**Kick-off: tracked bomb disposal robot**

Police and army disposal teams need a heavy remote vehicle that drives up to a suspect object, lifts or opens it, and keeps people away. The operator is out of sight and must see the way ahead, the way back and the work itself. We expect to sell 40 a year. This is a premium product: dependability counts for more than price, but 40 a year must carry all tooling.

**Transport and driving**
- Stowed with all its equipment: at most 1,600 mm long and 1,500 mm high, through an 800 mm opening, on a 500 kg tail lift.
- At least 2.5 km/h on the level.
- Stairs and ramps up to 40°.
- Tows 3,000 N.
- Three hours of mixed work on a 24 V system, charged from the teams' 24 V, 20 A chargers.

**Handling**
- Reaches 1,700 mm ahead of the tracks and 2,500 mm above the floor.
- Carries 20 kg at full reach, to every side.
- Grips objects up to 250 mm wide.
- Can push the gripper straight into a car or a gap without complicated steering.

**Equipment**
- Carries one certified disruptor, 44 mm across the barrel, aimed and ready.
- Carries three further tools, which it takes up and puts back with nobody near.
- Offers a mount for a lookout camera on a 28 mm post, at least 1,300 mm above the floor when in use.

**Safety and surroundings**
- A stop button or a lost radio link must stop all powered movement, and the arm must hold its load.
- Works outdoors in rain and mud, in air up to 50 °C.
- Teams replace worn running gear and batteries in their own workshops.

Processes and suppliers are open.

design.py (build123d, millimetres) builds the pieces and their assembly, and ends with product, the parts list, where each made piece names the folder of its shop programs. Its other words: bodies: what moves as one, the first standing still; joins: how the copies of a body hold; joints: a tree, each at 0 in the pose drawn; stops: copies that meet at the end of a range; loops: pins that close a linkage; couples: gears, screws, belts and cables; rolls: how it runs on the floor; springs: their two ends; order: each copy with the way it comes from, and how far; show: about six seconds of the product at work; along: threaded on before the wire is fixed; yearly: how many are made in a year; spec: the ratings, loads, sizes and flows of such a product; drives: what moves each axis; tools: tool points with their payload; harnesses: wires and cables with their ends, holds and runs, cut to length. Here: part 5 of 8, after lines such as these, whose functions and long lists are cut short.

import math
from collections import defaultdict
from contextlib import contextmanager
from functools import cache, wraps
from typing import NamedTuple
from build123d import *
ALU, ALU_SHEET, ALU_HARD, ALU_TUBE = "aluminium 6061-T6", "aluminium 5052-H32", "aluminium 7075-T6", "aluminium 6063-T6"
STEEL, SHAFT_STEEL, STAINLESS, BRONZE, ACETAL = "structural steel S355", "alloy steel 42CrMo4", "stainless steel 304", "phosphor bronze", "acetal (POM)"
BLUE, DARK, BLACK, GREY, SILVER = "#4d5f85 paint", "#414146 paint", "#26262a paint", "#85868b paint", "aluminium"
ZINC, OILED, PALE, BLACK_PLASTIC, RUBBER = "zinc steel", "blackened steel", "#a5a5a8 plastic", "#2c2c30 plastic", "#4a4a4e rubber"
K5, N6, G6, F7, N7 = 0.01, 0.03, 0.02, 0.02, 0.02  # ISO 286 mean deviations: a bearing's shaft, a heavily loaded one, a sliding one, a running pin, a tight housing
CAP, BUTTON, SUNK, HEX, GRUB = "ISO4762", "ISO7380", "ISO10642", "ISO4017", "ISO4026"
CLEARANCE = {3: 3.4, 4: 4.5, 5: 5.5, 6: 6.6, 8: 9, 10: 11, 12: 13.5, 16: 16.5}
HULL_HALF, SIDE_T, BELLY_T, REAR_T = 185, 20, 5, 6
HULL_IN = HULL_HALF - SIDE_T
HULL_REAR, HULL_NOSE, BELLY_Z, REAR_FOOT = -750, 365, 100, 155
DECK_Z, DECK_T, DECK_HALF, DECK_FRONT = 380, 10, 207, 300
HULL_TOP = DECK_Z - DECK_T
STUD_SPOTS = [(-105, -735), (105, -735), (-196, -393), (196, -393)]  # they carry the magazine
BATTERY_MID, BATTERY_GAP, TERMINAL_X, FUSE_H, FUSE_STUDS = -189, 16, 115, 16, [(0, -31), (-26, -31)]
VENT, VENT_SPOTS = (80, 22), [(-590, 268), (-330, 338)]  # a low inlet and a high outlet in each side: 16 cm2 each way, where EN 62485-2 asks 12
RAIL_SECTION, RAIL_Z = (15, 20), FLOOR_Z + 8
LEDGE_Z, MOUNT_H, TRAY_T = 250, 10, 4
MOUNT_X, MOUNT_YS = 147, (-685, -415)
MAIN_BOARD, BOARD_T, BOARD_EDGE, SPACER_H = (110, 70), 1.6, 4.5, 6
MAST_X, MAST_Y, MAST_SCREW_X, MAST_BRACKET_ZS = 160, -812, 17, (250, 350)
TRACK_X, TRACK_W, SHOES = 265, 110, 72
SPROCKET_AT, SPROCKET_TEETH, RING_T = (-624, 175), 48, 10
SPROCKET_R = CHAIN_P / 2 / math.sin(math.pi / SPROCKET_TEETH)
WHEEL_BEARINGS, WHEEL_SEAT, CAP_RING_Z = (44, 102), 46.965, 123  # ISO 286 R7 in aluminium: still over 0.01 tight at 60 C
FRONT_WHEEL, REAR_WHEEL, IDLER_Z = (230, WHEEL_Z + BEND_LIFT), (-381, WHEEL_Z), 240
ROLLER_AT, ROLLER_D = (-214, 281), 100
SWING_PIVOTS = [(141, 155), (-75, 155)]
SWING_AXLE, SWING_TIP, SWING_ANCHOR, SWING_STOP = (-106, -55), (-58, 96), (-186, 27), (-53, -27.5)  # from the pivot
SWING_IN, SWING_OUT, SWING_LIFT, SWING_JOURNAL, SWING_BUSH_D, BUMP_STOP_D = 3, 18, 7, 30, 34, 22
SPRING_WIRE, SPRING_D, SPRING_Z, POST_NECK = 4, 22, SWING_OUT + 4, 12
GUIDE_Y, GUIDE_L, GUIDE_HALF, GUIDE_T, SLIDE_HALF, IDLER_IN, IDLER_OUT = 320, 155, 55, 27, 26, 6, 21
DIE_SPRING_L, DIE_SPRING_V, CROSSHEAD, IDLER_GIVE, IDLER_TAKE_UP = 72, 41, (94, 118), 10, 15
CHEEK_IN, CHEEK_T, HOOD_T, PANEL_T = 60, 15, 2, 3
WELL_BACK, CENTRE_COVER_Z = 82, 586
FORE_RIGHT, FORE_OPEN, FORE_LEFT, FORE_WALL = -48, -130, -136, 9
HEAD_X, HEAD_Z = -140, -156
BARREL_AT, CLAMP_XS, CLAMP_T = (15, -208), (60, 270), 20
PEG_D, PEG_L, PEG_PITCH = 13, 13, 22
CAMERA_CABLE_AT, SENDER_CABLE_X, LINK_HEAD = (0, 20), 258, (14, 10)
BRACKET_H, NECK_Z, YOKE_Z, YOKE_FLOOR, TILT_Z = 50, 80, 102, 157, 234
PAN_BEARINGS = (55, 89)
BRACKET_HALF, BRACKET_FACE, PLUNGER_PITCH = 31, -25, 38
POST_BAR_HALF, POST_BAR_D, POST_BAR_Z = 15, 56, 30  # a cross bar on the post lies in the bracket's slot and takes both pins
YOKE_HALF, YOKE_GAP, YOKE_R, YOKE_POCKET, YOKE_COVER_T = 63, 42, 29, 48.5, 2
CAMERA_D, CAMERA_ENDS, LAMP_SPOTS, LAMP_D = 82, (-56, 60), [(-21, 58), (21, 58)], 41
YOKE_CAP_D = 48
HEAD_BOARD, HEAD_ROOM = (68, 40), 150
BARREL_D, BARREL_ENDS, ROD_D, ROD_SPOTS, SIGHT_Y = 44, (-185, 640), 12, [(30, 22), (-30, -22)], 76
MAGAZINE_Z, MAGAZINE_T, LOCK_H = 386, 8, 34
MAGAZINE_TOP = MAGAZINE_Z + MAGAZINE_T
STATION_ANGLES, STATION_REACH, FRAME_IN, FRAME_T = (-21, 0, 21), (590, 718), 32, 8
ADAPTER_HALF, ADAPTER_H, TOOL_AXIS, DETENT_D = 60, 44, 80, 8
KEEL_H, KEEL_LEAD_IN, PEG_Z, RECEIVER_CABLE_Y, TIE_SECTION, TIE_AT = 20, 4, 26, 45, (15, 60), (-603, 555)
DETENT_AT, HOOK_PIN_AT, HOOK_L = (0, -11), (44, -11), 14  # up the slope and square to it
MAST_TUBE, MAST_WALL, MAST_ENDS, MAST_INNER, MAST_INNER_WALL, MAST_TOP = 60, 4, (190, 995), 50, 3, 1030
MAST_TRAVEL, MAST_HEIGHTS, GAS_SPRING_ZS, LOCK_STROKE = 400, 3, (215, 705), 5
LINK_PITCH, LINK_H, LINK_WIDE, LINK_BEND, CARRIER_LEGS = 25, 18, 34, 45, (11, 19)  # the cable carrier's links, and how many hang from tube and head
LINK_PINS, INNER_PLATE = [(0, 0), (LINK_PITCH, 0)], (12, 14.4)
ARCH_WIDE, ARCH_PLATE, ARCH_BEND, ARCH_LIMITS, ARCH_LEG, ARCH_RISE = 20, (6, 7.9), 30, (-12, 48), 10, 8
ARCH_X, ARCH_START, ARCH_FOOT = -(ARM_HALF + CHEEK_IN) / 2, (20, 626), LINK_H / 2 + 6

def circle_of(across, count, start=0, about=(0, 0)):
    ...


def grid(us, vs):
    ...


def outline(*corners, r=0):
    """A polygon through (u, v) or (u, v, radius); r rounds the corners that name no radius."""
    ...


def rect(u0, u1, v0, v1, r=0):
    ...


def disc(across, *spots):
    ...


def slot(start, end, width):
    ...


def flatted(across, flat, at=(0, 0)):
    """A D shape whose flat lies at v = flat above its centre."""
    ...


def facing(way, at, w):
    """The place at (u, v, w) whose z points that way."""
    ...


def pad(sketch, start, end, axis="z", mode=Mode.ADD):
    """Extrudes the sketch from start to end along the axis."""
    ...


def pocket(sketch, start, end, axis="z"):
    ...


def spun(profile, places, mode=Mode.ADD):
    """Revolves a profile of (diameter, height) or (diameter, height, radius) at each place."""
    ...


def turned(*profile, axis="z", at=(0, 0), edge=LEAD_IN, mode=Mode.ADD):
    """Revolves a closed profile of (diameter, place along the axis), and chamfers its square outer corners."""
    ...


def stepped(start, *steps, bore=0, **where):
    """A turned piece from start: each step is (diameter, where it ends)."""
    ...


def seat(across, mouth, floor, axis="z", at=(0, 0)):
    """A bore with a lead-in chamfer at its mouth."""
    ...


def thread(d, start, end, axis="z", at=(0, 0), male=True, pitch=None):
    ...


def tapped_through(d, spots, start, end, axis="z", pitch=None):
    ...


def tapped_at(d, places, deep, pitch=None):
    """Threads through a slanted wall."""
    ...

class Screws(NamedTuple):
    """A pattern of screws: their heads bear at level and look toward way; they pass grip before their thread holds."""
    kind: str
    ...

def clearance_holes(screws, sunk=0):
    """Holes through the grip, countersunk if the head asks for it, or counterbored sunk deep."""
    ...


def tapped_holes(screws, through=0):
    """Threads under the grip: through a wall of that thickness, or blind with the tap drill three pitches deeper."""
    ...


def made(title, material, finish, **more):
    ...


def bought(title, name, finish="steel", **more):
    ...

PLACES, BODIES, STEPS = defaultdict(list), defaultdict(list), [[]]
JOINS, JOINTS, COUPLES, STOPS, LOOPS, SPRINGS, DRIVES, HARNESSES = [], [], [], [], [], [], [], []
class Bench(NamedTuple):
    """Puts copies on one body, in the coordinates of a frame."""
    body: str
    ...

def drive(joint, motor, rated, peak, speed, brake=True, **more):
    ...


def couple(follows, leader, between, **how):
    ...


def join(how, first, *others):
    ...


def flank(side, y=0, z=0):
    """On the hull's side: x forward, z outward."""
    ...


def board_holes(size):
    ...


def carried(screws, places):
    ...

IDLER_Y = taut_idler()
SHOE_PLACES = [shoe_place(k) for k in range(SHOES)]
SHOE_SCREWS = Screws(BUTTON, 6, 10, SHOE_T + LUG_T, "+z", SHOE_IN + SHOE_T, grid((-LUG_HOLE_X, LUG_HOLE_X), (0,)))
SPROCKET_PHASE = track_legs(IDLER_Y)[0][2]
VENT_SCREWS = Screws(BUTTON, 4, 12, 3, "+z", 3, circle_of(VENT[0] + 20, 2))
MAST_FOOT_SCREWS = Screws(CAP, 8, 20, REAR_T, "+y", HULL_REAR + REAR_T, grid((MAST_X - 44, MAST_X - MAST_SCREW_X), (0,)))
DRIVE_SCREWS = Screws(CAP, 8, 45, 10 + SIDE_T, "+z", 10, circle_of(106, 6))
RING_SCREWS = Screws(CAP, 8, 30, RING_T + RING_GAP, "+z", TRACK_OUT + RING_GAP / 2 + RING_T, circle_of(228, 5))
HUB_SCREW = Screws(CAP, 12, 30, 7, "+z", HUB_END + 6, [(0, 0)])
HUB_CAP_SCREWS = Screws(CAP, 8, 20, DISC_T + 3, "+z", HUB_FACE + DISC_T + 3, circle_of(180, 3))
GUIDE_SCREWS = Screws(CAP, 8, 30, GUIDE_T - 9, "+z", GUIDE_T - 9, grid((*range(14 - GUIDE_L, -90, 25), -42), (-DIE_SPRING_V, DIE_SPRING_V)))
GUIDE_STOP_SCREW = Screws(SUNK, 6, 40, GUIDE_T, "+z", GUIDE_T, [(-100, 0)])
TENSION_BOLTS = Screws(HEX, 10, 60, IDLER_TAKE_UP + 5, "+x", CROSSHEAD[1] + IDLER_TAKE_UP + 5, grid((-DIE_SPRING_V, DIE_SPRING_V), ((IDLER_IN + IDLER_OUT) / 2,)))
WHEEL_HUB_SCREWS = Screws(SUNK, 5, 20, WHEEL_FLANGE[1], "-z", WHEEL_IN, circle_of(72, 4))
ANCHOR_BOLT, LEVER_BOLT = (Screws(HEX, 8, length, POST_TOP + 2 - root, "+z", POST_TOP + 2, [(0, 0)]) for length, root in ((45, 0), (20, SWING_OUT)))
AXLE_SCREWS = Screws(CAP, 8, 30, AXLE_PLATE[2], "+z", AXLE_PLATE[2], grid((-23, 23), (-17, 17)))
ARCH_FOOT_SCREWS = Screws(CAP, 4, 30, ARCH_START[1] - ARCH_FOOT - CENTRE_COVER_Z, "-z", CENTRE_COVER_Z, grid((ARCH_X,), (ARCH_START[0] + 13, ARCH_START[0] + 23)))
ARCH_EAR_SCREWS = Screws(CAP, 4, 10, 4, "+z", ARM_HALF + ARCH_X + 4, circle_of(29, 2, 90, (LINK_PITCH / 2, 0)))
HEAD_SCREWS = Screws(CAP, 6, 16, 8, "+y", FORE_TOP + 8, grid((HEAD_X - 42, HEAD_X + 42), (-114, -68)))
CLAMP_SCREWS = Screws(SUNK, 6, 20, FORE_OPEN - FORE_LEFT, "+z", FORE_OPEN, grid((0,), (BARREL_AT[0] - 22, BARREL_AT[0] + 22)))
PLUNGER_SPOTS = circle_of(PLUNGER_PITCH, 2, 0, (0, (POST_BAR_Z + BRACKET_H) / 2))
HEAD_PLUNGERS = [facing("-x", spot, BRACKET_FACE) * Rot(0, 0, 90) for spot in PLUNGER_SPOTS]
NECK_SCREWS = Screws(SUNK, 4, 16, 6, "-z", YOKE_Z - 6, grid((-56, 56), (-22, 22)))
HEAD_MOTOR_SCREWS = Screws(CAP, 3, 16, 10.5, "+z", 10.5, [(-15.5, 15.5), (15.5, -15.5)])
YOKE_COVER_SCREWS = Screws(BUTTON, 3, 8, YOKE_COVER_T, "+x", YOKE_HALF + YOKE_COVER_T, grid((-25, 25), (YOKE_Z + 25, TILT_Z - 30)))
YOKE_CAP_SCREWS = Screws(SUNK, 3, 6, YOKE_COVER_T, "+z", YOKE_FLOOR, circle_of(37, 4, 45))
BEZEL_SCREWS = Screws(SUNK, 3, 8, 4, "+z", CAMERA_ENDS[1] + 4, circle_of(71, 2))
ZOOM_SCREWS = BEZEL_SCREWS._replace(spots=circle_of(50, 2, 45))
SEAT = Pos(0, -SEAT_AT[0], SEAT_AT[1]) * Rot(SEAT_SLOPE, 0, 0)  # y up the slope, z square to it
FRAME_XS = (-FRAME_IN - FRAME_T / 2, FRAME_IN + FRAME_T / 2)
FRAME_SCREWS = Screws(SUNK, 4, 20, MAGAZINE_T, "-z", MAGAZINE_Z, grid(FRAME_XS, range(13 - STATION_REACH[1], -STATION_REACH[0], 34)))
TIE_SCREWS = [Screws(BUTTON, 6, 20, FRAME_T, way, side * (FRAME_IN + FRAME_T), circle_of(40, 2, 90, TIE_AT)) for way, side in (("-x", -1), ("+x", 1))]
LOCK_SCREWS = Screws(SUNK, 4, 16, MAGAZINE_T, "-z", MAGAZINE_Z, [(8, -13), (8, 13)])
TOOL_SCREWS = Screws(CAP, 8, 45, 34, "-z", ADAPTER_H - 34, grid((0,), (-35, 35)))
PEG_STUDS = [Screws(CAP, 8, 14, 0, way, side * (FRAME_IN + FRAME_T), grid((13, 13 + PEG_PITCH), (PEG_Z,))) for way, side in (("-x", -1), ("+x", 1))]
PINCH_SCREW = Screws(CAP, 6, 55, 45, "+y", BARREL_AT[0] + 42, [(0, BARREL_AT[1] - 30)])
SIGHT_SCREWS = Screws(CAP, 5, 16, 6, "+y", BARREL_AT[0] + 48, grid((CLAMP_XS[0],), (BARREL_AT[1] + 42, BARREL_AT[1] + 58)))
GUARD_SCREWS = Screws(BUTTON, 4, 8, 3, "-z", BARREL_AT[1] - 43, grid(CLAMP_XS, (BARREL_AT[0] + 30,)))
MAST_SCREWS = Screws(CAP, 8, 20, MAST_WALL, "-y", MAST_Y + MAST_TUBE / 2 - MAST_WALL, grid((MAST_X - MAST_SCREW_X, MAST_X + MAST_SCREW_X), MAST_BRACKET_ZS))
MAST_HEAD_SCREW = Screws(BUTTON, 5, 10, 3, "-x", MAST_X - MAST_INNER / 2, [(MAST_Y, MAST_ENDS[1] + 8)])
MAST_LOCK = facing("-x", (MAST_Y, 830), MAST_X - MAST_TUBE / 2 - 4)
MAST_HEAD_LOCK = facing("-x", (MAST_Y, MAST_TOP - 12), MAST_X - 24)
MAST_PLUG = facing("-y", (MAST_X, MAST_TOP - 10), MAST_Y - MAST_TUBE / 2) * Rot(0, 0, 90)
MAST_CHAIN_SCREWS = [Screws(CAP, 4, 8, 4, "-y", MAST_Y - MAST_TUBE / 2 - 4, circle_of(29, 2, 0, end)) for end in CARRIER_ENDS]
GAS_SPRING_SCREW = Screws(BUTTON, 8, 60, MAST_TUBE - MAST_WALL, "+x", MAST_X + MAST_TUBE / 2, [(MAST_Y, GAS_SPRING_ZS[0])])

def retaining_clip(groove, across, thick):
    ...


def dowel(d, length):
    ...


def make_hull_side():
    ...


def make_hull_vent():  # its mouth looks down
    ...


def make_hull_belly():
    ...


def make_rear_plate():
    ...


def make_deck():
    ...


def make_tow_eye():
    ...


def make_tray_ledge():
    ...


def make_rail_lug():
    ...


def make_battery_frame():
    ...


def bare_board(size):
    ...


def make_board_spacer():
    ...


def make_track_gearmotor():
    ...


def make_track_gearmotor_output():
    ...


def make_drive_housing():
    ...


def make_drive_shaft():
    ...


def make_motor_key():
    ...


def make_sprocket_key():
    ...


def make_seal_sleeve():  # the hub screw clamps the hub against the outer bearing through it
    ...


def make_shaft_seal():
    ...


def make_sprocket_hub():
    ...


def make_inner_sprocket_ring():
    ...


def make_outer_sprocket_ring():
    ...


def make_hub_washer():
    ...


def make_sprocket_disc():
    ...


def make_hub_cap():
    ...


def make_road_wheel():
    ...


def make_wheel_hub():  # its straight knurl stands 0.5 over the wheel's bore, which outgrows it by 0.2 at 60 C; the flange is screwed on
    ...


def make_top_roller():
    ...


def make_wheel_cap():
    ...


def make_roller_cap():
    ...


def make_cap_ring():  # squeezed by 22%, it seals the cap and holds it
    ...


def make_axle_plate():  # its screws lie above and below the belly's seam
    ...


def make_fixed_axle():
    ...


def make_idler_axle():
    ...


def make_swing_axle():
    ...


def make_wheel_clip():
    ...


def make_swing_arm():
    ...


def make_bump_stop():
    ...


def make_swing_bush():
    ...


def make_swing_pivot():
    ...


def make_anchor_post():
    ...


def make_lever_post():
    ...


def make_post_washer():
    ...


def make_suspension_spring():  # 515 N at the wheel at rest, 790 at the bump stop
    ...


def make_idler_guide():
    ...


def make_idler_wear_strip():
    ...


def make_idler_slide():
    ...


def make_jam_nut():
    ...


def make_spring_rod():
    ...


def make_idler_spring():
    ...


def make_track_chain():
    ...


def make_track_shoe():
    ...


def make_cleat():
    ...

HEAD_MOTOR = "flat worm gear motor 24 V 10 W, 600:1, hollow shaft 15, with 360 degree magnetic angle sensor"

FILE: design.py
@made("Head bracket", ALU, DARK)
def make_head_bracket():
    screws = HEAD_SCREWS._replace(way="+z", level=8, spots=[(z - HEAD_Z, x - HEAD_X) for x, z in HEAD_SCREWS.spots])
    face, half = BRACKET_FACE, BRACKET_HALF
    with BuildPart() as bracket:
        pad(outline((face, -half), (24, -half, 10), (24, -54), (98, -54), (98, 54), (24, 54), (24, half, 10), (face, half), r=5), 0, 8)
        pad(rect(face, 78, -half, half, r=5), 8, POST_BAR_Z)
        pad(rect(face, 48, -half, half, r=5), POST_BAR_Z, BRACKET_H)
        pocket(rect(-POST_BAR_HALF, POST_BAR_HALF, -half, half), POST_BAR_Z, BRACKET_H)
        seat(28, BRACKET_H, 0)
        clearance_holes(screws)
        tapped_at(10, HEAD_PLUNGERS, -face - POST_BAR_HALF, 1)
    return bracket.part


@bought("Index plunger", "index plunger with rest position GN 617.1, M10 x 1, pin 5, with T-knob", GREY, grams=30)
def make_index_plunger():
    with BuildPart() as plunger:
        stepped(-13, (5, -8), (10, 0), (13, 16), (20, 27), (13, 28.5))
        pad(slot((-13, 0), (13, 0), 10), 19, 26)
        thread(10, 0, -8, pitch=1)
    return plunger.part


@made("Head post", ALU_HARD, DARK)
def make_head_post():
    clip = PAN_BEARINGS[1] + 7
    with BuildPart() as post:
        stepped(0, (27.95, POST_BAR_Z + 0.5), (POST_BAR_D, BRACKET_H - 1), (46, PAN_BEARINGS[0] - 2), (28, PAN_BEARINGS[0]), (25, clip), (23.9, clip + 1.3),
                (25, YOKE_Z - 1), (14.96, YOKE_Z + 14), bore=9)
        for side in (-1, 1):
            pocket(rect(side * (POST_BAR_HALF - 0.03), side * POST_BAR_D, -POST_BAR_D, POST_BAR_D), 0, BRACKET_H)
        pocket(rect(-10, 10, 6.46, 10), YOKE_Z - 1, YOKE_Z + 14)
        pocket(disc(5.3, *PLUNGER_SPOTS), -POST_BAR_HALF, 5 - POST_BAR_HALF, "x")
    return post.part


@bought("Post clip", "retaining clip DIN 471, 25 x 1.2", OILED, flexible=True)
def make_post_clip():
    return retaining_clip(23.9, 28.6, 1.2)


@made("Yoke neck", ALU, DARK)
def make_yoke_neck():
    with BuildPart() as neck:
        pad(rect(-YOKE_HALF, YOKE_HALF, -YOKE_R, YOKE_R), NECK_SCREWS.level, YOKE_Z)
        pad(disc(54), NECK_Z, YOKE_Z)
        pad(disc(46), PAN_BEARINGS[0] - 1.5, NECK_Z)
        seat(37 - N7, PAN_BEARINGS[0] - 1.5, PAN_BEARINGS[1] + 7)
        pocket(disc(33), NECK_Z, YOKE_Z)
        clearance_holes(NECK_SCREWS)
        tapped_holes(HEAD_MOTOR_SCREWS.shifted(w=YOKE_Z))
    return neck.part


@made("Pan spacer", ALU, SILVER)
def make_pan_spacer():
    with BuildPart() as spacer:
        stepped(PAN_BEARINGS[0] + 7, (36.8, PAN_BEARINGS[1]), bore=32)
    return spacer.part


@made("Yoke", ALU, DARK)
def make_yoke():
    top = TILT_Z + YOKE_R
    with BuildPart() as yoke:
        pad(outline((-YOKE_R, YOKE_Z), (YOKE_R, YOKE_Z), (YOKE_R, top, YOKE_R), (-YOKE_R, top, YOKE_R)), -YOKE_HALF, YOKE_HALF, "x")
        pocket(rect(-YOKE_GAP, YOKE_GAP, YOKE_FLOOR, top + 20, r=10), -YOKE_R, YOKE_R, "y")
        pocket(rect(-52, 52, -21, 21, r=8), YOKE_Z, HEAD_ROOM)
        for side, way in ((-1, "-x"), (1, "+x")):
            pocket(rect(-21, 21, YOKE_Z + 18, TILT_Z + 21, r=7), side * YOKE_HALF, side * YOKE_POCKET, "x")
            seat(24 - N7, side * YOKE_POCKET, side * (YOKE_POCKET - 5), "x", (0, TILT_Z))
            tapped_holes(YOKE_COVER_SCREWS._replace(way=way, level=side * YOKE_COVER_SCREWS.level))
        pocket(disc(21, (0, TILT_Z)), -YOKE_HALF, YOKE_HALF, "x")
        tapped_through(3, [(v, TILT_Z - u) for u, v in HEAD_MOTOR_SCREWS.spots], YOKE_POCKET, YOKE_GAP, "x")
        tapped_through(3, board_holes(HEAD_BOARD), YOKE_FLOOR, HEAD_ROOM)
        tapped_holes(NECK_SCREWS)
        pocket(disc(YOKE_CAP_D), YOKE_FLOOR, YOKE_FLOOR - YOKE_COVER_T)
        tapped_holes(YOKE_CAP_SCREWS, YOKE_FLOOR - YOKE_COVER_T - HEAD_ROOM)
    return yoke.part


@made("Yoke cap", ALU_SHEET, DARK)
def make_yoke_cap():
    with BuildPart() as cap:
        pad(disc(YOKE_CAP_D - 0.8), YOKE_FLOOR - YOKE_COVER_T, YOKE_FLOOR)
        clearance_holes(YOKE_CAP_SCREWS)
    return cap.part


@made("Yoke cover", ALU_SHEET, DARK)
def make_yoke_cover():
    top = TILT_Z + YOKE_R
    with BuildPart() as cover:
        pad(outline((-YOKE_R, NECK_SCREWS.level), (YOKE_R, NECK_SCREWS.level), (YOKE_R, top, YOKE_R), (-YOKE_R, top, YOKE_R)), YOKE_HALF, YOKE_COVER_SCREWS.level, "x")
        clearance_holes(YOKE_COVER_SCREWS)
    return cover.part


@made("Head board", "FR4", "green plastic")
def make_head_board():
    return bare_board(HEAD_BOARD)


@bought("Head motor", HEAD_MOTOR, BLACK, grams=85)
def make_head_motor():
    with BuildPart() as motor:
        pad(rect(-20, 20, -20, 20, r=6), 0, 14)
        pad(disc(13, (8, 7)), 20, 50, "x")
        stepped(0, (19.1, 3), (26.1, 11), (19.1, 14), edge=0, mode=Mode.SUBTRACT)
        clearance_holes(HEAD_MOTOR_SCREWS, 3.5)
    return motor.part


@bought("Head motor output", HEAD_MOTOR, grams=20)
def make_head_motor_output():
    with BuildPart() as sleeve:
        stepped(0.5, (19, 3.05), (26, 10.95), (19, 13.5), edge=0)
        pocket(flatted(15, 6.5), 0, 14)
    return sleeve.part


@made("Trunnion", "stainless steel 303", "stainless steel")
def make_trunnion():
    with BuildPart() as trunnion:
        stepped(31, (15, YOKE_POCKET), (14.96, YOKE_POCKET + 7), bore=9)
        pocket(rect(-10, 10, 6.46, 10), 31, YOKE_GAP)
        pocket(rect(-10, 10, 6.46, 10), YOKE_POCKET, YOKE_HALF)
    return trunnion.part


@made("Camera housing", "PA12", DARK)
def make_camera_housing():
    back, front = CAMERA_ENDS
    with BuildPart() as housing:
        turned((0, back), (CAMERA_D, back, 12), (CAMERA_D, front), (0, front), edge=0)
        pad(outline((20, back + 4), (52, back + 4, 14), (76, back + 40, 20), (76, 0), (20, 0)), -33, 33, "x")
        pad(rect(-20, 20, 30, 62), 0, front - 6)
        for spot in LAMP_SPOTS:
            turned((0, -12), (LAMP_D, -12, 6), (LAMP_D, front + 6), (0, front + 6), at=spot, edge=0)
        pad(disc(30), 0.5 - YOKE_GAP, YOKE_GAP - 0.5, "x")
        pocket(rect(-29, 29, -25, 25, r=8), back + 5, front)
        pocket(disc(35.2, *LAMP_SPOTS), front + 6, front - 24)
        pocket(disc(24, *LAMP_SPOTS), front, -8)
        pocket(rect(-28, 28, 20, 66, r=4), -30, -4)  # the lamps' wires
        pocket(flatted(15.1, 6.55).rotate(Axis.Z, -90), -YOKE_GAP, YOKE_GAP, "x")
        pocket(disc(4, *BEZEL_SCREWS.spots), front, front - 6)
    return housing.part


@bought("Bezel insert", "INSERT M3x4", "brass")
def make_bezel_insert():
    with BuildPart() as insert:
        stepped(-4, (4, 0), bore=3, edge=0)
    return insert.part


@made("Camera bezel", ALU, DARK)
def make_camera_bezel():
    front = CAMERA_ENDS[1]
    with BuildPart() as bezel:
        stepped(front, (CAMERA_D, front + 4), bore=38)
        clearance_holes(BEZEL_SCREWS)
        clearance_holes(ZOOM_SCREWS)
    return bezel.part


@bought("Zoom camera", "colour zoom camera block with sealed window and lamp sockets, 24 V 4 W", BLACK_PLASTIC, grams=170)
def make_zoom_camera():
    front = CAMERA_ENDS[1]
    with BuildPart() as camera:
        pad(rect(-23, 23, -23, 23, r=4), front - 48, front)
        stepped(front - 1, (37.8, front + 3))
        tapped_holes(ZOOM_SCREWS)
    return camera.part


@bought("Head lamp", "LED lamp MR11, 24 V 3 W, sealed", "clear", grams=30)
def make_head_lamp():
    with BuildPart() as lamp:
        stepped(CAMERA_ENDS[1] - 24, (35, CAMERA_ENDS[1] + 3))
    return lamp.part



@made("Barrel clamp", ALU, DARK)
def make_barrel_clamp():
    (y, z), faces = BARREL_AT, (-CLAMP_T / 2, CLAMP_T / 2, "x")
    with BuildPart() as clamp:
        pad(outline((y - 32, FORE_LEFT), (y - 42, z + 30, 6), (y - 42, z - 40, 6), (y + 42, z - 40, 6), (y + 42, FORE_LEFT)), *faces)
        seat(BARREL_D, faces[1], faces[0], "x", BARREL_AT)
        pocket(disc(ROD_D + 0.1, *((y + u, z + v) for u, v in ROD_SPOTS)), *faces)
        pocket(rect(y - 3, y + 3, z - 41, z), *faces)
        clearance_holes(PINCH_SCREW)
        tapped_holes(PINCH_SCREW)
        tapped_holes(CLAMP_SCREWS)
        tapped_holes(SIGHT_SCREWS.shifted(-CLAMP_XS[0]))
        tapped_holes(GUARD_SCREWS._replace(spots=[(0, GUARD_SCREWS.spots[0][1])]), 8)
    return clamp.part


@made("Holder rod", "stainless steel 303", "stainless steel")
def make_holder_rod():
    with BuildPart() as rod:
        pad(disc(ROD_D), CLAMP_XS[0] - CLAMP_T / 2 - 4, CLAMP_XS[1] + CLAMP_T / 2 + 4, "x")
    return rod.part


@made("Holder guard", ALU_SHEET, DARK)
def make_holder_guard():
    y, faces = BARREL_AT[0], (GUARD_SCREWS.level, GUARD_SCREWS.level + 3)
    with BuildPart() as guard:
        pad(rect(CLAMP_XS[0] - CLAMP_T / 2, CLAMP_XS[1] + CLAMP_T / 2, y - 36, y + 36, r=4), *faces)
        pocket(rect(CLAMP_XS[0] + 25, CLAMP_XS[0] + 65, y - 18, y + 18, r=8), *faces)
        pocket(rect(CLAMP_XS[1] - 85, CLAMP_XS[1] - 20, y - 24, y + 24, r=8), *faces)
        clearance_holes(GUARD_SCREWS)
    return guard.part


@bought("Disruptor", "certified disruptor unit with lead guard, outside only", "stainless steel", grams=4800)
def make_disruptor():
    back, front = BARREL_ENDS
    with BuildPart() as unit:
        turned((0, back - 50), (16, back - 50), (16, back), (BARREL_D - 0.04, back), (BARREL_D - 0.04, CLAMP_XS[1] + 20), (38, CLAMP_XS[1] + 26), (38, front - 150),
               (60, front - 140), (60, front - 16), (36, front), (26, front), (26, front - 10), (0, front - 10), axis="x")
        for x in (front - 115, front - 80, front - 45):
            spun([(0, 24), (18, 24), (18, 32), (0, 32)], [Pos(x, 0, 0) * Rot(angle, 0, 0) for angle in range(0, 360, 60)], Mode.SUBTRACT)
    return unit.part


@bought("Lead guard", "angled lead guard of the disruptor, push-on", BLACK_PLASTIC, grams=160)
def make_lead_guard():
    back = BARREL_ENDS[0]
    with BuildPart() as guard:
        pad(outline((back - 35, -12), (back - 180, -12, 10), (back - 180, 12, 4), (back - 136, 118), (back - 114, 110), (back - 152, 12, 4), (back - 35, 12)), -14, 12, "y")
        pocket(disc(15.96), back - 35, back - 50, "x")
    return guard.part


@bought("Sight", "red-dot sight with aiming camera, 24 V 2 W", BLACK, grams=750)
def make_sight():
    (y, z), x = BARREL_AT, CLAMP_XS[0]
    with BuildPart() as sight:
        pad(rect(x - 12, x + 12, z - 15, z + 66), y + 42, y + 48, "y")
        turned((0, x - 55), (58, x - 55), (58, x + 50), (44, x + 58), (44, x + 170), (50, x + 175), (50, x + 200), (42, x + 200), (42, x + 194), (0, x + 194),
               axis="x", at=(y + SIGHT_Y, z))
        pad(disc(24, (x + 115, z)), y + SIGHT_Y, y + SIGHT_Y + 34, "y")
        pad(disc(22, (x + 115, y + SIGHT_Y)), z - 33, z + 33)
        clearance_holes(SIGHT_SCREWS)
    return sight.part


# ---------------------------------------------------------------- Tool magazine

@made("Magazine stud", "stainless steel 303", "stainless steel")
def make_magazine_stud():
    groove = MAGAZINE_TOP + LOCK_H - 12
    with BuildPart() as stud:
        stepped(HULL_TOP, (8, DECK_Z - 2), (6, DECK_Z), (20, MAGAZINE_Z), (13.3, groove - 3), (6.6, groove + 3), (13.3, groove + 10))
        thread(8, DECK_Z - 2, HULL_TOP)
        pocket(disc(4.5, (0, MAGAZINE_TOP + 6)), -7, 7, "y")  # for a tommy bar
    return stud.part


def lock_places():
    """The front locks' plungers point outward, the rear ones' forward."""
    return [Pos(x, y) * Rot(0, 0, 180 * (x > 0)) for x, y in STUD_SPOTS[2:]] + [Pos(x, y) * Rot(0, 0, -90) for x, y in STUD_SPOTS[:2]]


@made("Magazine plate", ALU, "#8e9094 paint")
def make_magazine_plate():
    side = [(118, -762), (215, -705), (304, -664), (216, -440), (216, -368)]
    with BuildPart() as plate:
        pad(outline(*side, *((-x, y) for x, y in side[::-1]), r=6), MAGAZINE_Z, MAGAZINE_TOP)
        pocket(disc(14.5, *STUD_SPOTS), MAGAZINE_Z, MAGAZINE_TOP)
        clearance_holes(carried(FRAME_SCREWS, [Rot(0, 0, angle) for angle in STATION_ANGLES]))
        clearance_holes(carried(LOCK_SCREWS, lock_places()))
    return plate.part


@made("Magazine lock", ALU, DARK)
def make_magazine_lock():
    with BuildPart() as lock:
        pad(rect(-16.5, 15, -18, 18, r=4), MAGAZINE_TOP, MAGAZINE_TOP + LOCK_H)
        seat(14, MAGAZINE_TOP, MAGAZINE_TOP + LOCK_H)
        tapped_through(10, [(0, MAGAZINE_TOP + LOCK_H - 12)], -16.5, -4, "x", pitch=1)
        tapped_holes(LOCK_SCREWS)
    return lock.part


@made("Station frame", ALU, BLACK)
def make_station_frame():
    near, far = (-reach for reach in STATION_REACH)
    on_slope = lambda along, above=0: tuple((SEAT * Pos(0, along, above)).position)[1:]
    with BuildPart() as frame:
        pad(outline((near, MAGAZINE_TOP, 0), (near, on_slope(80)[1]), on_slope(80), (*on_slope(-ADAPTER_HALF), 0), on_slope(-ADAPTER_HALF, 22),
                    on_slope(-ADAPTER_HALF - 16, 22), (far, on_slope(-90)[1]), (far, MAGAZINE_TOP, 0), r=3), -FRAME_T / 2, FRAME_T / 2, "x")
        pocket(rect(far + 26, near - 26, MAGAZINE_TOP + 30, MAGAZINE_TOP + 135, r=14), -FRAME_T / 2, FRAME_T / 2, "x")
        (start, end), (low, high) = ((at - 4.4, at + 4.4) for at in HOOK_PIN_AT)
        hook = [(start, high), (start, low), (end + HOOK_L, low), (end + HOOK_L, -4), (end + HOOK_L + 10, 6), (start + HOOK_L - 6, 6), (start + HOOK_L, high)]
        pocket(outline(*(on_slope(*corner) for corner in hook), r=3), -FRAME_T / 2, FRAME_T / 2, "x")  # keeps the tool from tipping over the lip
        pocket(disc(5, on_slope(*DETENT_AT)), -FRAME_T / 2, FRAME_T / 2, "x")  # the adapter's detent drops in here
        tapped_holes(FRAME_SCREWS._replace(spots=[(0, y) for x, y in FRAME_SCREWS.spots if x > 0]))
        clearance_holes(TIE_SCREWS[1].shifted(w=-FRAME_XS[1]))
    return frame.part


@made("Station tie", ALU, BLACK)
def make_station_tie():  # it joins a station's two frames into a portal
    (y, z), (thick, high) = TIE_AT, TIE_SECTION
    with BuildPart() as bar:
        pad(rect(y - thick / 2, y + thick / 2, z - high / 2, z + high / 2), -FRAME_IN, FRAME_IN, "x")
        for screws in TIE_SCREWS:
            tapped_holes(screws)
    return bar.part


@made("Tool adapter", ALU, BLACK)
def make_tool_adapter():
    wide, keel = FRAME_IN + FRAME_T, FRAME_IN - 0.3
    with BuildPart() as adapter:
        pad(rect(-wide, wide, -ADAPTER_HALF, ADAPTER_HALF), 0, ADAPTER_H)
        pad(rect(-keel, keel, -ADAPTER_HALF, ADAPTER_HALF), -KEEL_H, 0)
        chamfer(adapter.edges().group_by(Axis.Z)[0], KEEL_LEAD_IN)
        pocket(rect(-16, 16, -ADAPTER_HALF + 8, ADAPTER_HALF - 8, r=6), -KEEL_H, TOOL_SCREWS.level)
        pocket(disc(DETENT_D - N7, DETENT_AT, HOOK_PIN_AT), -wide, wide, "x")
        pocket(disc(LINK_HEAD[0], (0, PEG_Z)), ADAPTER_HALF, RECEIVER_CABLE_Y, "y")  # for the receiver and its lead
        pocket(rect(-18, 18, RECEIVER_CABLE_Y - 4, RECEIVER_CABLE_Y + 5, r=4), PEG_Z - 7.5, ADAPTER_H)
        clearance_holes(TOOL_SCREWS)
        for studs in PEG_STUDS:
            tapped_holes(studs)
    return adapter.part


@made("Tool peg", "stainless steel 303", "stainless steel")
def make_tool_peg():  # its cone finds a finger's hole from 6 aside
    stud = PEG_STUDS[0]
    with BuildPart() as peg:
        turned((0, -stud.length), (stud.d, -stud.length), (stud.d, -2), (6.4, -2), (6.4, 0), (PEG_D, 0), (PEG_D, PEG_L - 4), (PEG_D - 7, PEG_L), (0, PEG_L))
        thread(stud.d, -2, -stud.length)
        pocket(disc(3, (0, 3)), -PEG_D, PEG_D, "x")  # for a tommy bar
    return peg.part


@bought("Ball detent", "press-fit spring plunger 8 x 9, ball 6", "stainless steel", material="stainless steel 304")
def make_ball_detent():
    with BuildPart() as detent:
        turned((0, -9), (DETENT_D + 0.03, -9), (DETENT_D + 0.03, 0), (5.6, 0), (3, 1.3), (0, 1.3), edge=0)
    return detent.part


@bought("Hook pin", "ISO2338 8x20")
def make_hook_pin():
    return dowel(DETENT_D, 20)


@bought("Drill", "cordless drill 18 V with its battery and a remote switch input, on a mounting shoe", GREY, grams=2300)
def make_drill():
    with BuildPart() as drill:
        pad(outline((-40, ADAPTER_H, 0), (40, ADAPTER_H, 0), (44, TOOL_AXIS + 30), (24, TOOL_AXIS + 52), (-24, TOOL_AXIS + 52), (-44, TOOL_AXIS + 30), r=6), -65, 75, "y")
        turned((0, -64), (62, -64), (62, -92), (72, -92), (72, -110), (60, -112), (56, -160), (46, -163), (46, -180), (43, -181), (46, -182), (46, -200),
               (34, -222), (16, -226), (0, -226), axis="y", at=(0, TOOL_AXIS + 12))
        tapped_holes(TOOL_SCREWS)
    return drill.part


@bought("Recoilless disruptor", "certified recoilless disruptor unit in its sprung carriage, with its own battery and keyed controller, outside only", "steel", grams=4200)
def make_recoilless_disruptor():
    z = TOOL_AXIS - 12
    with BuildPart() as unit:
        pad(rect(-30, 30, ADAPTER_H, z + 28, r=4), -5, 75, "y")
        pad(rect(-20, 20, ADAPTER_H, z), -55, 0, "y")
        turned((0, 130), (26, 130), (26, -40), (34, -40), (34, -135), (58, -140), (58, -278), (52, -280), (52, -292), (44, -298), (0, -298), axis="y", at=(0, z))
        for y in (92, -42, -122):
            pad(slot((-44, z), (44, z), 34), y, y + 16, "y")
        stepped(-128, (18, 124), axis="y", at=(-42, z))
        stepped(-128, (22, -92), (10, -30), (28, 165), axis="y", at=(42, z))
        tapped_holes(TOOL_SCREWS)
    return unit.part


@made("Ripping hook", STEEL, BLACK)
def make_ripping_hook():
    back = ADAPTER_H + 32
    with BuildPart() as hook:
        pad(outline((75, ADAPTER_H), (75, back), (-20, back, 30), (-70, 150, 20), (-158, 167, 2), (-132, 120, 6), (-198, 121, 2), (-180, ADAPTER_H, 30)), -7.5, 7.5, "x")
        tapped_holes(TOOL_SCREWS)
    return hook.part



def mast_square(side, r=0):
    return rect(MAST_X - side / 2, MAST_X + side / 2, MAST_Y - side / 2, MAST_Y + side / 2, r)


@made("Mast bracket", ALU, DARK)
def make_mast_bracket():
    face = MAST_Y + MAST_TUBE / 2
    with BuildPart() as bracket:
        pad(outline((MAST_X - 54, HULL_REAR), (MAST_X - 54, face + 4, 6), (MAST_X - 30, face), (MAST_X + 25, face), (MAST_X + 25, HULL_REAR)), -10, 10)
        tapped_holes(MAST_FOOT_SCREWS._replace(spots=MAST_FOOT_SCREWS.spots[:1]))
        tapped_through(8, grid((MAST_X - MAST_SCREW_X, MAST_X + MAST_SCREW_X), (0,)), face, HULL_REAR, "y")
    return bracket.part


@made("Mast tube", ALU_TUBE, DARK)
def make_mast_tube():
    with BuildPart() as tube:
        pad(mast_square(MAST_TUBE), *MAST_ENDS)
        pocket(mast_square(MAST_TUBE - 2 * MAST_WALL), *MAST_ENDS)
        clearance_holes(MAST_SCREWS)
        pocket(disc(14, *MAST_SCREWS.spots), MAST_Y - MAST_TUBE / 2, MAST_Y, "y")
        clearance_holes(GAS_SPRING_SCREW)
        for screws in (MAST_CHAIN_SCREWS[0], GAS_SPRING_SCREW):
            tapped_holes(screws, MAST_WALL)
        pocket(disc(18, (MAST_Y, MAST_LOCK.position.Z)), MAST_X - MAST_TUBE / 2, MAST_X, "x")
    return tube.part


@made("Mast boss", ALU, DARK)
def make_mast_boss():
    with BuildPart() as boss:
        pad(rect(-13, 13, -13, 13, r=3), -4, 0)
        pad(disc(17.8), -4 - MAST_WALL, -4)
        tapped_through(10, [(0, 0)], 0, -4 - MAST_WALL, pitch=1)
    return boss.part


@bought("Glide strip", "self-adhesive nylon glide tape 12 x 0.8, 600 long", BLACK_PLASTIC, material="PA6")
def make_glide_strip():
    with BuildPart() as strip:
        pad(rect(MAST_INNER / 2, MAST_INNER / 2 + 0.8, -6, 6), MAST_BRACKET_ZS[1] + 20, MAST_BRACKET_ZS[1] + 620)
    return strip.part


@made("Mast inner tube", ALU_TUBE, DARK)
def make_mast_inner_tube():
    ends, face = (MAST_BRACKET_ZS[1] + 20, MAST_TOP - 20), MAST_X - MAST_INNER / 2
    with BuildPart() as tube:
        pad(mast_square(MAST_INNER), *ends)
        pocket(mast_square(MAST_INNER - 2 * MAST_INNER_WALL), *ends)
        pocket(disc(5.5, *((MAST_Y, MAST_LOCK.position.Z - k * MAST_TRAVEL / (MAST_HEIGHTS - 1)) for k in range(MAST_HEIGHTS))), face, face + 3, "x")
        pocket(disc(8.1, (MAST_Y, GAS_SPRING_ZS[1])), face, face + MAST_INNER, "x")
        clearance_holes(MAST_HEAD_SCREW)
    return tube.part


@made("Mast head", ALU, DARK)
def make_mast_head():
    with BuildPart() as head:
        pad(rect(MAST_HEAD_LOCK.position.X, MAST_X + 85, MAST_Y - 30, MAST_Y + 30, r=6), MAST_TOP - 20, MAST_TOP)
        pad(mast_square(MAST_INNER - 2 * MAST_INNER_WALL - 0.3, 2), MAST_TOP - 45, MAST_TOP - 20)
        seat(28, MAST_TOP, MAST_TOP - 45, at=(MAST_X, MAST_Y))  # takes a camera's post
        tapped_holes(MAST_HEAD_SCREW, 10)
        tapped_at(10, [MAST_HEAD_LOCK], 12, 1)
        tapped_at(16, [MAST_PLUG], 20, 1.5)
        tapped_holes(MAST_CHAIN_SCREWS[1])
    return head.part


GAS_SPRING = "gas spring 19 / 8, stroke 400, 40 N, damped at both ends, with spacer sleeves in its eyes"
MAST_PLUNGER = "index plunger with rest position GN 617.1, M10 x 1, pin 5, stroke 5, with T-knob"
CABLE_CARRIER = "energy chain 18 x 34, pitch 25, whose end brackets grip the cable"


def spring_eye(z, room):
    stepped(0.1 - room / 2, (12, -5), (17, 5), (12, room / 2 - 0.1), bore=8.1, axis="x", at=(0, z))


@bought("Mast cylinder", GAS_SPRING, BLACK, grams=260)
def make_mast_cylinder():  # it lifts the mast's own weight and ends its travel
    low, high = GAS_SPRING_ZS
    with BuildPart() as cylinder:
        stepped(low + 25, (19, high - 7))
        stepped(low + 25, (8.1, low + 45), (16.1, low + 60 + MAST_TRAVEL), edge=0, mode=Mode.SUBTRACT)
        spring_eye(high, MAST_INNER - 2 * MAST_INNER_WALL)
    return cylinder.part


@bought("Mast piston", GAS_SPRING, grams=190)
def make_mast_piston():
    low = GAS_SPRING_ZS[0]
    with BuildPart() as rod:
        stepped(low + 6, (8, low + 45 + MAST_TRAVEL), (16, low + 60 + MAST_TRAVEL))
        spring_eye(low, MAST_TUBE - 2 * MAST_WALL)
    return rod.part


@bought("Mast pin", "ISO2338 8x50")
def make_mast_pin():
    return dowel(8, MAST_INNER)


@bought("Mast plunger", MAST_PLUNGER, GREY, grams=16)
def make_mast_plunger():
    with BuildPart() as body:
        stepped(-8, (10, 0), (13, 16), bore=5.06)
        pocket(disc(8.06), 0, 3 + LOCK_STROKE)
        thread(10, 0, -8, pitch=1)
    return body.part

@bought("Mast plunger pin", MAST_PLUNGER, GREY, grams=14)
def make_mast_plunger_pin():
    with BuildPart() as pin:
        stepped(-8 - LOCK_STROKE, (5, 0), (8, 3), (5, 16), (20, 27), (13, 28.5))
        pad(slot((-13, 0), (13, 0), 10), 19, 26)
    return pin.part


def carrier_link(start, end, wide=LINK_WIDE, room=INNER_PLATE[0]):
    """Side plates from start to end off the middle, and the frame between them; x runs from pin to pin."""
    pad(rect(LINK_H / 2 + 0.2, LINK_PITCH - LINK_H / 2 - 0.2, -LINK_H / 2, LINK_H / 2), -wide / 2, wide / 2)
    pocket(rect(0, LINK_PITCH, 2 - LINK_H / 2, LINK_H / 2 - 2), -room, room)
    for side in (-1, 1):
        pad(slot(*LINK_PINS, LINK_H), side * start, side * end)


def outer_carrier_link(wide=LINK_WIDE, plate=INNER_PLATE):
    carrier_link(plate[1] + 0.2, wide / 2, wide, plate[0])
    pocket(disc(6.2, *LINK_PINS), -wide / 2, wide / 2)


def inner_carrier_link(wide=LINK_WIDE, plate=INNER_PLATE):
    carrier_link(*plate, wide, plate[0])
    for side in (-1, 1):
        pad(disc(6, *LINK_PINS), side * plate[0], side * wide / 2)


@bought("Inner carrier link", CABLE_CARRIER, BLACK_PLASTIC, material="PA6")
def make_inner_carrier_link():
    with BuildPart() as link:
        inner_carrier_link()
    return link.part


@bought("Outer carrier link", CABLE_CARRIER, BLACK_PLASTIC, material="PA6")
def make_outer_carrier_link():
    with BuildPart() as link:
        outer_carrier_link()
    return link.part


@bought("Carrier bracket", CABLE_CARRIER, BLACK_PLASTIC, material="PA6")
def make_carrier_bracket():
    foot, holes = -LINK_WIDE / 2 - 1, circle_of(math.dist(*MAST_CHAIN_SCREWS[0].spots), 2, 90, (LINK_PITCH / 2, 0))
    with BuildPart() as bracket:
        outer_carrier_link()
        pad(rect(LINK_PITCH / 2 - 3, LINK_PITCH / 2 + 3, -LINK_H / 2, LINK_H / 2), -INNER_PLATE[0], INNER_PLATE[0])
        pocket(disc(4.6), 0, LINK_PITCH, "x")
        pad(slot(*holes, 6), foot, foot + 4)
        pad(disc(10, *holes), foot, foot + 4)
        pocket(disc(CLEARANCE[4], *holes), foot, foot + 4)
    return bracket.part


# ---------------------------------------------------------------- Shoulder carrier

SHOULDER_CARRIER = "energy chain 18 x 20 for rotary travel, pitch 25, bend radius 28, reverse radius 120, whose end brackets grip the cable"


@bought("Inner shoulder link", SHOULDER_CARRIER, BLACK_PLASTIC, material="PA6")
def make_inner_shoulder_link():
    with BuildPart() as link:
        inner_carrier_link(ARCH_WIDE, ARCH_PLATE)
    return link.part


@bought("Outer shoulder link", SHOULDER_CARRIER, BLACK_PLASTIC, material="PA6")
def make_outer_shoulder_link():
    with BuildPart() as link:
        outer_carrier_link(ARCH_WIDE, ARCH_PLATE)
    return link.part


def gripping_link():
    outer_carrier_link(ARCH_WIDE, ARCH_PLATE)
    pad(rect(LINK_PITCH / 2 - 3, LINK_PITCH / 2 + 3, -LINK_H / 2, LINK_H / 2), -ARCH_PLATE[0], ARCH_PLATE[0])
    pocket(disc(9), 0, LINK_PITCH, "x")


@bought("Turret end bracket", SHOULDER_CARRIER, BLACK_PLASTIC, material="PA6")
def make_turret_end_bracket():
    nuts = [(ARCH_START[0] + LINK_PITCH - y, 0) for _, y in ARCH_FOOT_SCREWS.spots]
    with BuildPart() as bracket:
        gripping_link()
        pad(rect(-3, LINK_PITCH - LINK_H / 2 - 0.2, -ARCH_FOOT, 1 - LINK_H / 2), -ARCH_WIDE / 2, ARCH_WIDE / 2)
        tapped_through(ARCH_FOOT_SCREWS.d, nuts, -ARCH_FOOT, 2 - LINK_H / 2, "y")
    return bracket.part


@bought("Arm end bracket", SHOULDER_CARRIER, BLACK_PLASTIC, material="PA6")
def make_arm_end_bracket():
    with BuildPart() as bracket:
        gripping_link()
        pad(slot(*ARCH_EAR_SCREWS.spots, 6), ARCH_EAR_SCREWS.below(ARCH_EAR_SCREWS.grip), ARCH_EAR_SCREWS.level)
        pad(disc(10, *ARCH_EAR_SCREWS.spots), ARCH_EAR_SCREWS.below(ARCH_EAR_SCREWS.grip), ARCH_EAR_SCREWS.level)
        clearance_holes(ARCH_EAR_SCREWS)
    return bracket.part


@made("Carrier stand", ALU, DARK)
def make_carrier_stand():
    with BuildPart() as stand:
        pad(slot(*ARCH_FOOT_SCREWS.spots, 13), CENTRE_COVER_Z + HOOD_T, ARCH_START[1] - ARCH_FOOT)
        clearance_holes(ARCH_FOOT_SCREWS)
    return stand.part


# ---------------------------------------------------------------- Wiring

@bought("Tie mount", "adhesive cable tie mount 19 x 19", BLACK_PLASTIC, material="PA6")
def make_tie_mount():
    with BuildPart() as mount:
        pad(rect(-9.5, 9.5, -9.5, 9.5, r=2), 0, 1)
        pad(rect(-4, 4, -4, 4), 1, 3.5)
        pocket(rect(-2.5, 2.5, 1, 2.5), -4, 4, "y")
    return mount.part


def relief_bush(across, bore):
    with BuildPart() as bush:
        stepped(-10, (across, 0), bore=bore)
    return bush.part


@bought("Wrist cable bush", "split strain relief bush 11 x 5.5 x 10", RUBBER, material="rubber NBR")
def make_wrist_cable_bush():
    return relief_bush(11, 5.5)


@bought("Head cable bush", "split strain relief bush 9 x 4 x 10", RUBBER, material="rubber NBR")
def make_head_cable_bush():
    return relief_bush(9, 4)


# ---------------------------------------------------------------- Assembly: vehicle

def weld_hull():
    belly = HULL.put(make_hull_belly)
    join("weld", HULL.put(make_battery_frame, "+z"), belly)  # MIG fillets throughout
    sides = [join("weld", HULL.put(make_hull_side, way, Pos(x, 0, 0) * flank(1)), belly) for way, x in (("-x", -HULL_HALF - HULL_IN), ("+x", 0))]
    rear = join("weld", HULL.put(make_rear_plate, "-y"), *sides, belly)
    for side, plate in zip((-1, 1), sides):
        join("weld", HULL.put(make_tray_ledge, "+z", Pos(side * MOUNT_X, sum(MOUNT_YS) / 2, LEDGE_Z) * Rot(0, 0, 90 - 90 * side), travel=200), plate)
        join("weld", HULL.put(make_rail_lug, "+z", Pos(side * (HULL_IN - 5), BATTERY_MID, RAIL_Z + RAIL_SECTION[1]), travel=260), plate)
    join("weld", HULL.put(make_deck, "+z"), *sides, rear, belly)
    join("weld", HULL.put(make_tow_eye, "+y", Pos(0, HULL_NOSE, 248)), belly)
    join("weld", HULL.put(make_tow_eye, "-y", Pos(105, HULL_REAR, 165) * Rot(0, 0, 180)), rear)


def fit_track_drive(side, name):
    fixed = HULL.moved(flank(side, *SPROCKET_AT))
    shaft = fixed.joint(f"{name} track", (0, 0, -side), body=f"{name} sprocket").moved(Rot(0, 0, side * SPROCKET_PHASE))
    motor = fixed.step([fixed.copy(make_track_gearmotor), shaft.copy(make_track_gearmotor_output)], path=[(0, 0, -44), (0, side * 330, 0)])
    with fixed.aside(f"{name} drive cartridge", "+z"):
        spindle = shaft.put(make_drive_shaft)
        for z, way in ((4 - SIDE_T, "-z"), (32, "+z")):
            join("press", fixed.bearing("32008", Pos(0, 0, z), way, shaft.body, fixed.body)[0], spindle)
        with fixed.aside(f"{name} sealed housing", "+z", travel=150):
            housing = fixed.put(make_drive_housing)
            join("press", fixed.put(make_shaft_seal, "-z"), housing)
        shaft.put(make_seal_sleeve, "+z")
        shaft.put(make_motor_key, "+x")
        shaft.put(make_sprocket_key, "+x")
    fixed.screw(DRIVE_SCREWS)  # shims and sealant under the flange set the bearings and seal the hull
    with fixed.aside(f"{name} sprocket", "+z"):
        shaft.put(make_sprocket_hub)
        rings = [shaft.put(make_inner_sprocket_ring, "-z"), shaft.put(make_outer_sprocket_ring, "+z")]
        shaft.screw(RING_SCREWS)
    shaft.put(make_hub_washer, "+z")
    shaft.screw(HUB_SCREW)
    shaft.put(make_sprocket_disc, "+z")
    shaft.put(make_hub_cap, "+z")
    shaft.screw(HUB_CAP_SCREWS)
    drive(f"{name} track", motor, 230, 300, 300)  # 4.14 N m x 60 x 0.93; both tracks pull 3150 N, and a slope of 45 degrees asks 2850
    return rings


def fit_wheel(carrier, name, side, stub, wheel=make_road_wheel, cap=make_wheel_cap):
    carrier.put(stub, "+z")
    hub = carrier.joint(name, (0, 0, -side))
    with hub.aside(name, "+z"):
        rim = seats = hub.put(wheel)
        if wheel is make_road_wheel:
            seats = join("press", hub.put(make_wheel_hub, "-z"), rim)
            hub.screw(WHEEL_HUB_SCREWS)
        for z, way in zip(WHEEL_BEARINGS, ("-z", "+z")):
            join("press", hub.bearing("6204", Pos(0, 0, z), way, carrier.body, name)[1], seats)
    carrier.put(make_wheel_clip, "+z", Pos(0, 0, WHEEL_BEARINGS[1] + 14.05))
    with hub.aside(f"{name} cap", "+z"):
        lid = hub.put(cap)
        join("press", hub.put(make_cap_ring, "-z", Pos(0, 0, CAP_RING_Z)), lid, seats)
    return rim


def fit_swing_arm(side, name, pivot):
    spot = lambda offset: flank(side, pivot[0] + offset[0], pivot[1] + offset[1])
    fixed = HULL.moved(spot((0, 0)))
    arm, outward = fixed.joint(name, (0, 0, -side), range=[0, SWING_LIFT]), (side, 0, 0)
    with arm.aside(name, "+z"):
        across = 0 if side > 0 else -2 * HULL_HALF - SWING_IN - SWING_OUT
        lever = Bench(name).put(make_swing_arm, place=Pos(across, 0, 0) * flank(1, *pivot))
        join("press", arm.put(make_swing_bush, "-z"), lever)
    fixed.put(make_swing_pivot, "+z")
    anchor, tip = ((spot(end) * Pos(0, 0, SPRING_Z)).position for end in (SWING_ANCHOR, SWING_TIP))
    HULL.put(make_anchor_post, outward, spot(SWING_ANCHOR))
    Bench(name).put(make_lever_post, outward, spot(SWING_TIP))
    spring = HULL.put(make_suspension_spring, outward, Plane(anchor, x_dir=(1, 0, 0), z_dir=tip - anchor).location)
    for post, bolt in ((HULL.moved(spot(SWING_ANCHOR)), ANCHOR_BOLT), (Bench(name, spot(SWING_TIP)), LEVER_BOLT)):
        post.put(make_post_washer, "+z")
        post.screw(bolt)
    # The spring goes on slack, with the arm hanging 17 degrees low; the arm is then levered up, and the stop screwed in through its slot
    stop = HULL.put(make_bump_stop, outward, spot(SWING_STOP))
    SPRINGS.append({"copy": spring, "from": ["hull", list(anchor)], "to": [name, list(tip)]})
    STOPS.extend({"joint": name, "at": end, "between": [lever, stop]} for end in (0, SWING_LIFT))
    return Bench(name, spot(SWING_AXLE))


def fit_tensioner(side, name):
    fixed = HULL.moved(flank(side, GUIDE_Y, IDLER_Z))
    slide = fixed.joint(name, "+x", (0, 0, IDLER_OUT / 2), "slide", range=[-IDLER_GIVE, 0])
    seats = [facing("+x", spot, 0) for spot in TENSION_BOLTS.spots]
    fixed.put(make_idler_wear_strip, "+z")
    bar = slide.put(make_idler_slide, "+z")
    with fixed.aside(name, "+z"):
        fixed.put(make_idler_guide)
        springs = fixed.put_all(make_idler_spring, "+x", seats)
        slide.put_all(make_spring_rod, "+x", seats)
    fixed.screw(GUIDE_SCREWS)
    stop = fixed.screw(GUIDE_STOP_SCREW)[0]
    for k, spot in enumerate(TENSION_BOLTS.spots):
        with slide.aside(f"{name} bolt {k + 1}", "+x"):
            slide.screw(TENSION_BOLTS._replace(spots=[spot]))
            slide.put(make_jam_nut, "-x", facing("+x", spot, CROSSHEAD[1]))
    for spring, spot in zip(springs, TENSION_BOLTS.spots):
        SPRINGS.append({"copy": spring, "from": ["hull", fixed.at(0, *spot)], "to": [name, fixed.at(DIE_SPRING_L, *spot)]})
    STOPS.append({"joint": name, "at": -IDLER_GIVE, "between": [bar, stop]})
    return Bench(name, flank(side, IDLER_Y, IDLER_Z))


def fit_axle_plate(side, spot):
    fixed = HULL.moved(flank(side, *spot))
    fixed.put(make_axle_plate, "+z")
    fixed.screw(AXLE_SCREWS)
    return fixed


def fit_track(side):
    """The chain is wrapped round the wheels and closed by a connecting link. Gives it, and the cleats on the sprocket."""
    track, runs, tread = HULL.moved(Pos(side * TRACK_X, 0, 0)), defaultdict(list), []
    chain = track.put(make_track_chain, in_place="wound")
    for place in SHOE_PLACES:
        runs[tuple(round(v, 5) + 0.0 for v in place.z_axis.direction)].append(place)
    for outward, places in runs.items():
        cleats = []
        for place in places:
            with track.aside(f"shoe {len(PLACES['Cleat']) + 1}", outward, travel=22):
                shoe = track.put(make_track_shoe, place=place)
                cleats.append(join("overmould", track.put(make_cleat, outward, place, travel=15), shoe))
        track.put_all(SHOE_SCREWS.title(), outward, [place * head for place in places for head in SHOE_SCREWS.places()], travel=22)
        tread += [cleat for cleat, place in zip(cleats, places) if math.dist(tuple(place.position)[1:], SPROCKET_AT) < SPROCKET_R + 1]
    return chain, tread


def fit_running_gear(side, name):
    for spot in VENT_SPOTS:
        vent = HULL.moved(flank(side, *spot) * Rot(0, 0, 90 - 90 * side))
        vent.put(make_hull_vent, "+z")
        vent.screw(VENT_SCREWS)
    rings = fit_track_drive(side, name)
    front, rear, top = (fit_axle_plate(side, spot) for spot in (FRONT_WHEEL, REAR_WHEEL, ROLLER_AT))
    arms = {k: fit_swing_arm(side, f"{name} swing arm {k + 1}", SWING_PIVOTS[k]) for k in (1, 0)}  # the front arm's spring is anchored beside the rear arm
    carriers = {"idler": (fit_tensioner(side, f"{name} tensioner"), make_idler_axle), "wheel 1": (front, make_fixed_axle), "wheel 2": (arms[0], make_swing_axle),
                "wheel 3": (arms[1], make_swing_axle), "wheel 4": (rear, make_fixed_axle), "top roller": (top, make_fixed_axle, make_top_roller, make_roller_cap)}
    wheels = {place: fit_wheel(carrier, f"{name} {place}", side, *pieces) for place, (carrier, *pieces) in carriers.items()}
    chain, tread = fit_track(side)
    STOPS.append({"joint": f"{name} tensioner", "at": 0, "between": [wheels["idler"], chain]})  # the springs press with 2850 N, the rated pull in reverse with 2700
    for k, (place, wheel) in enumerate(wheels.items()):
        couple(f"{name} {place}", f"{name} track", [wheel, rings[k % 2]], belt=chain)
    return [f"{name} track", *tread]


def fit_board(bench, board, size):
    bench.put_all(make_board_spacer, "+z", [Pos(*spot) for spot in board_holes(size)])
    copy = bench.put(board, "+z", Pos(0, 0, SPACER_H))
    bench.screw(Screws(CAP, 3, 5, BOARD_T, "+z", SPACER_H + BOARD_T, board_holes(size)))
    return copy
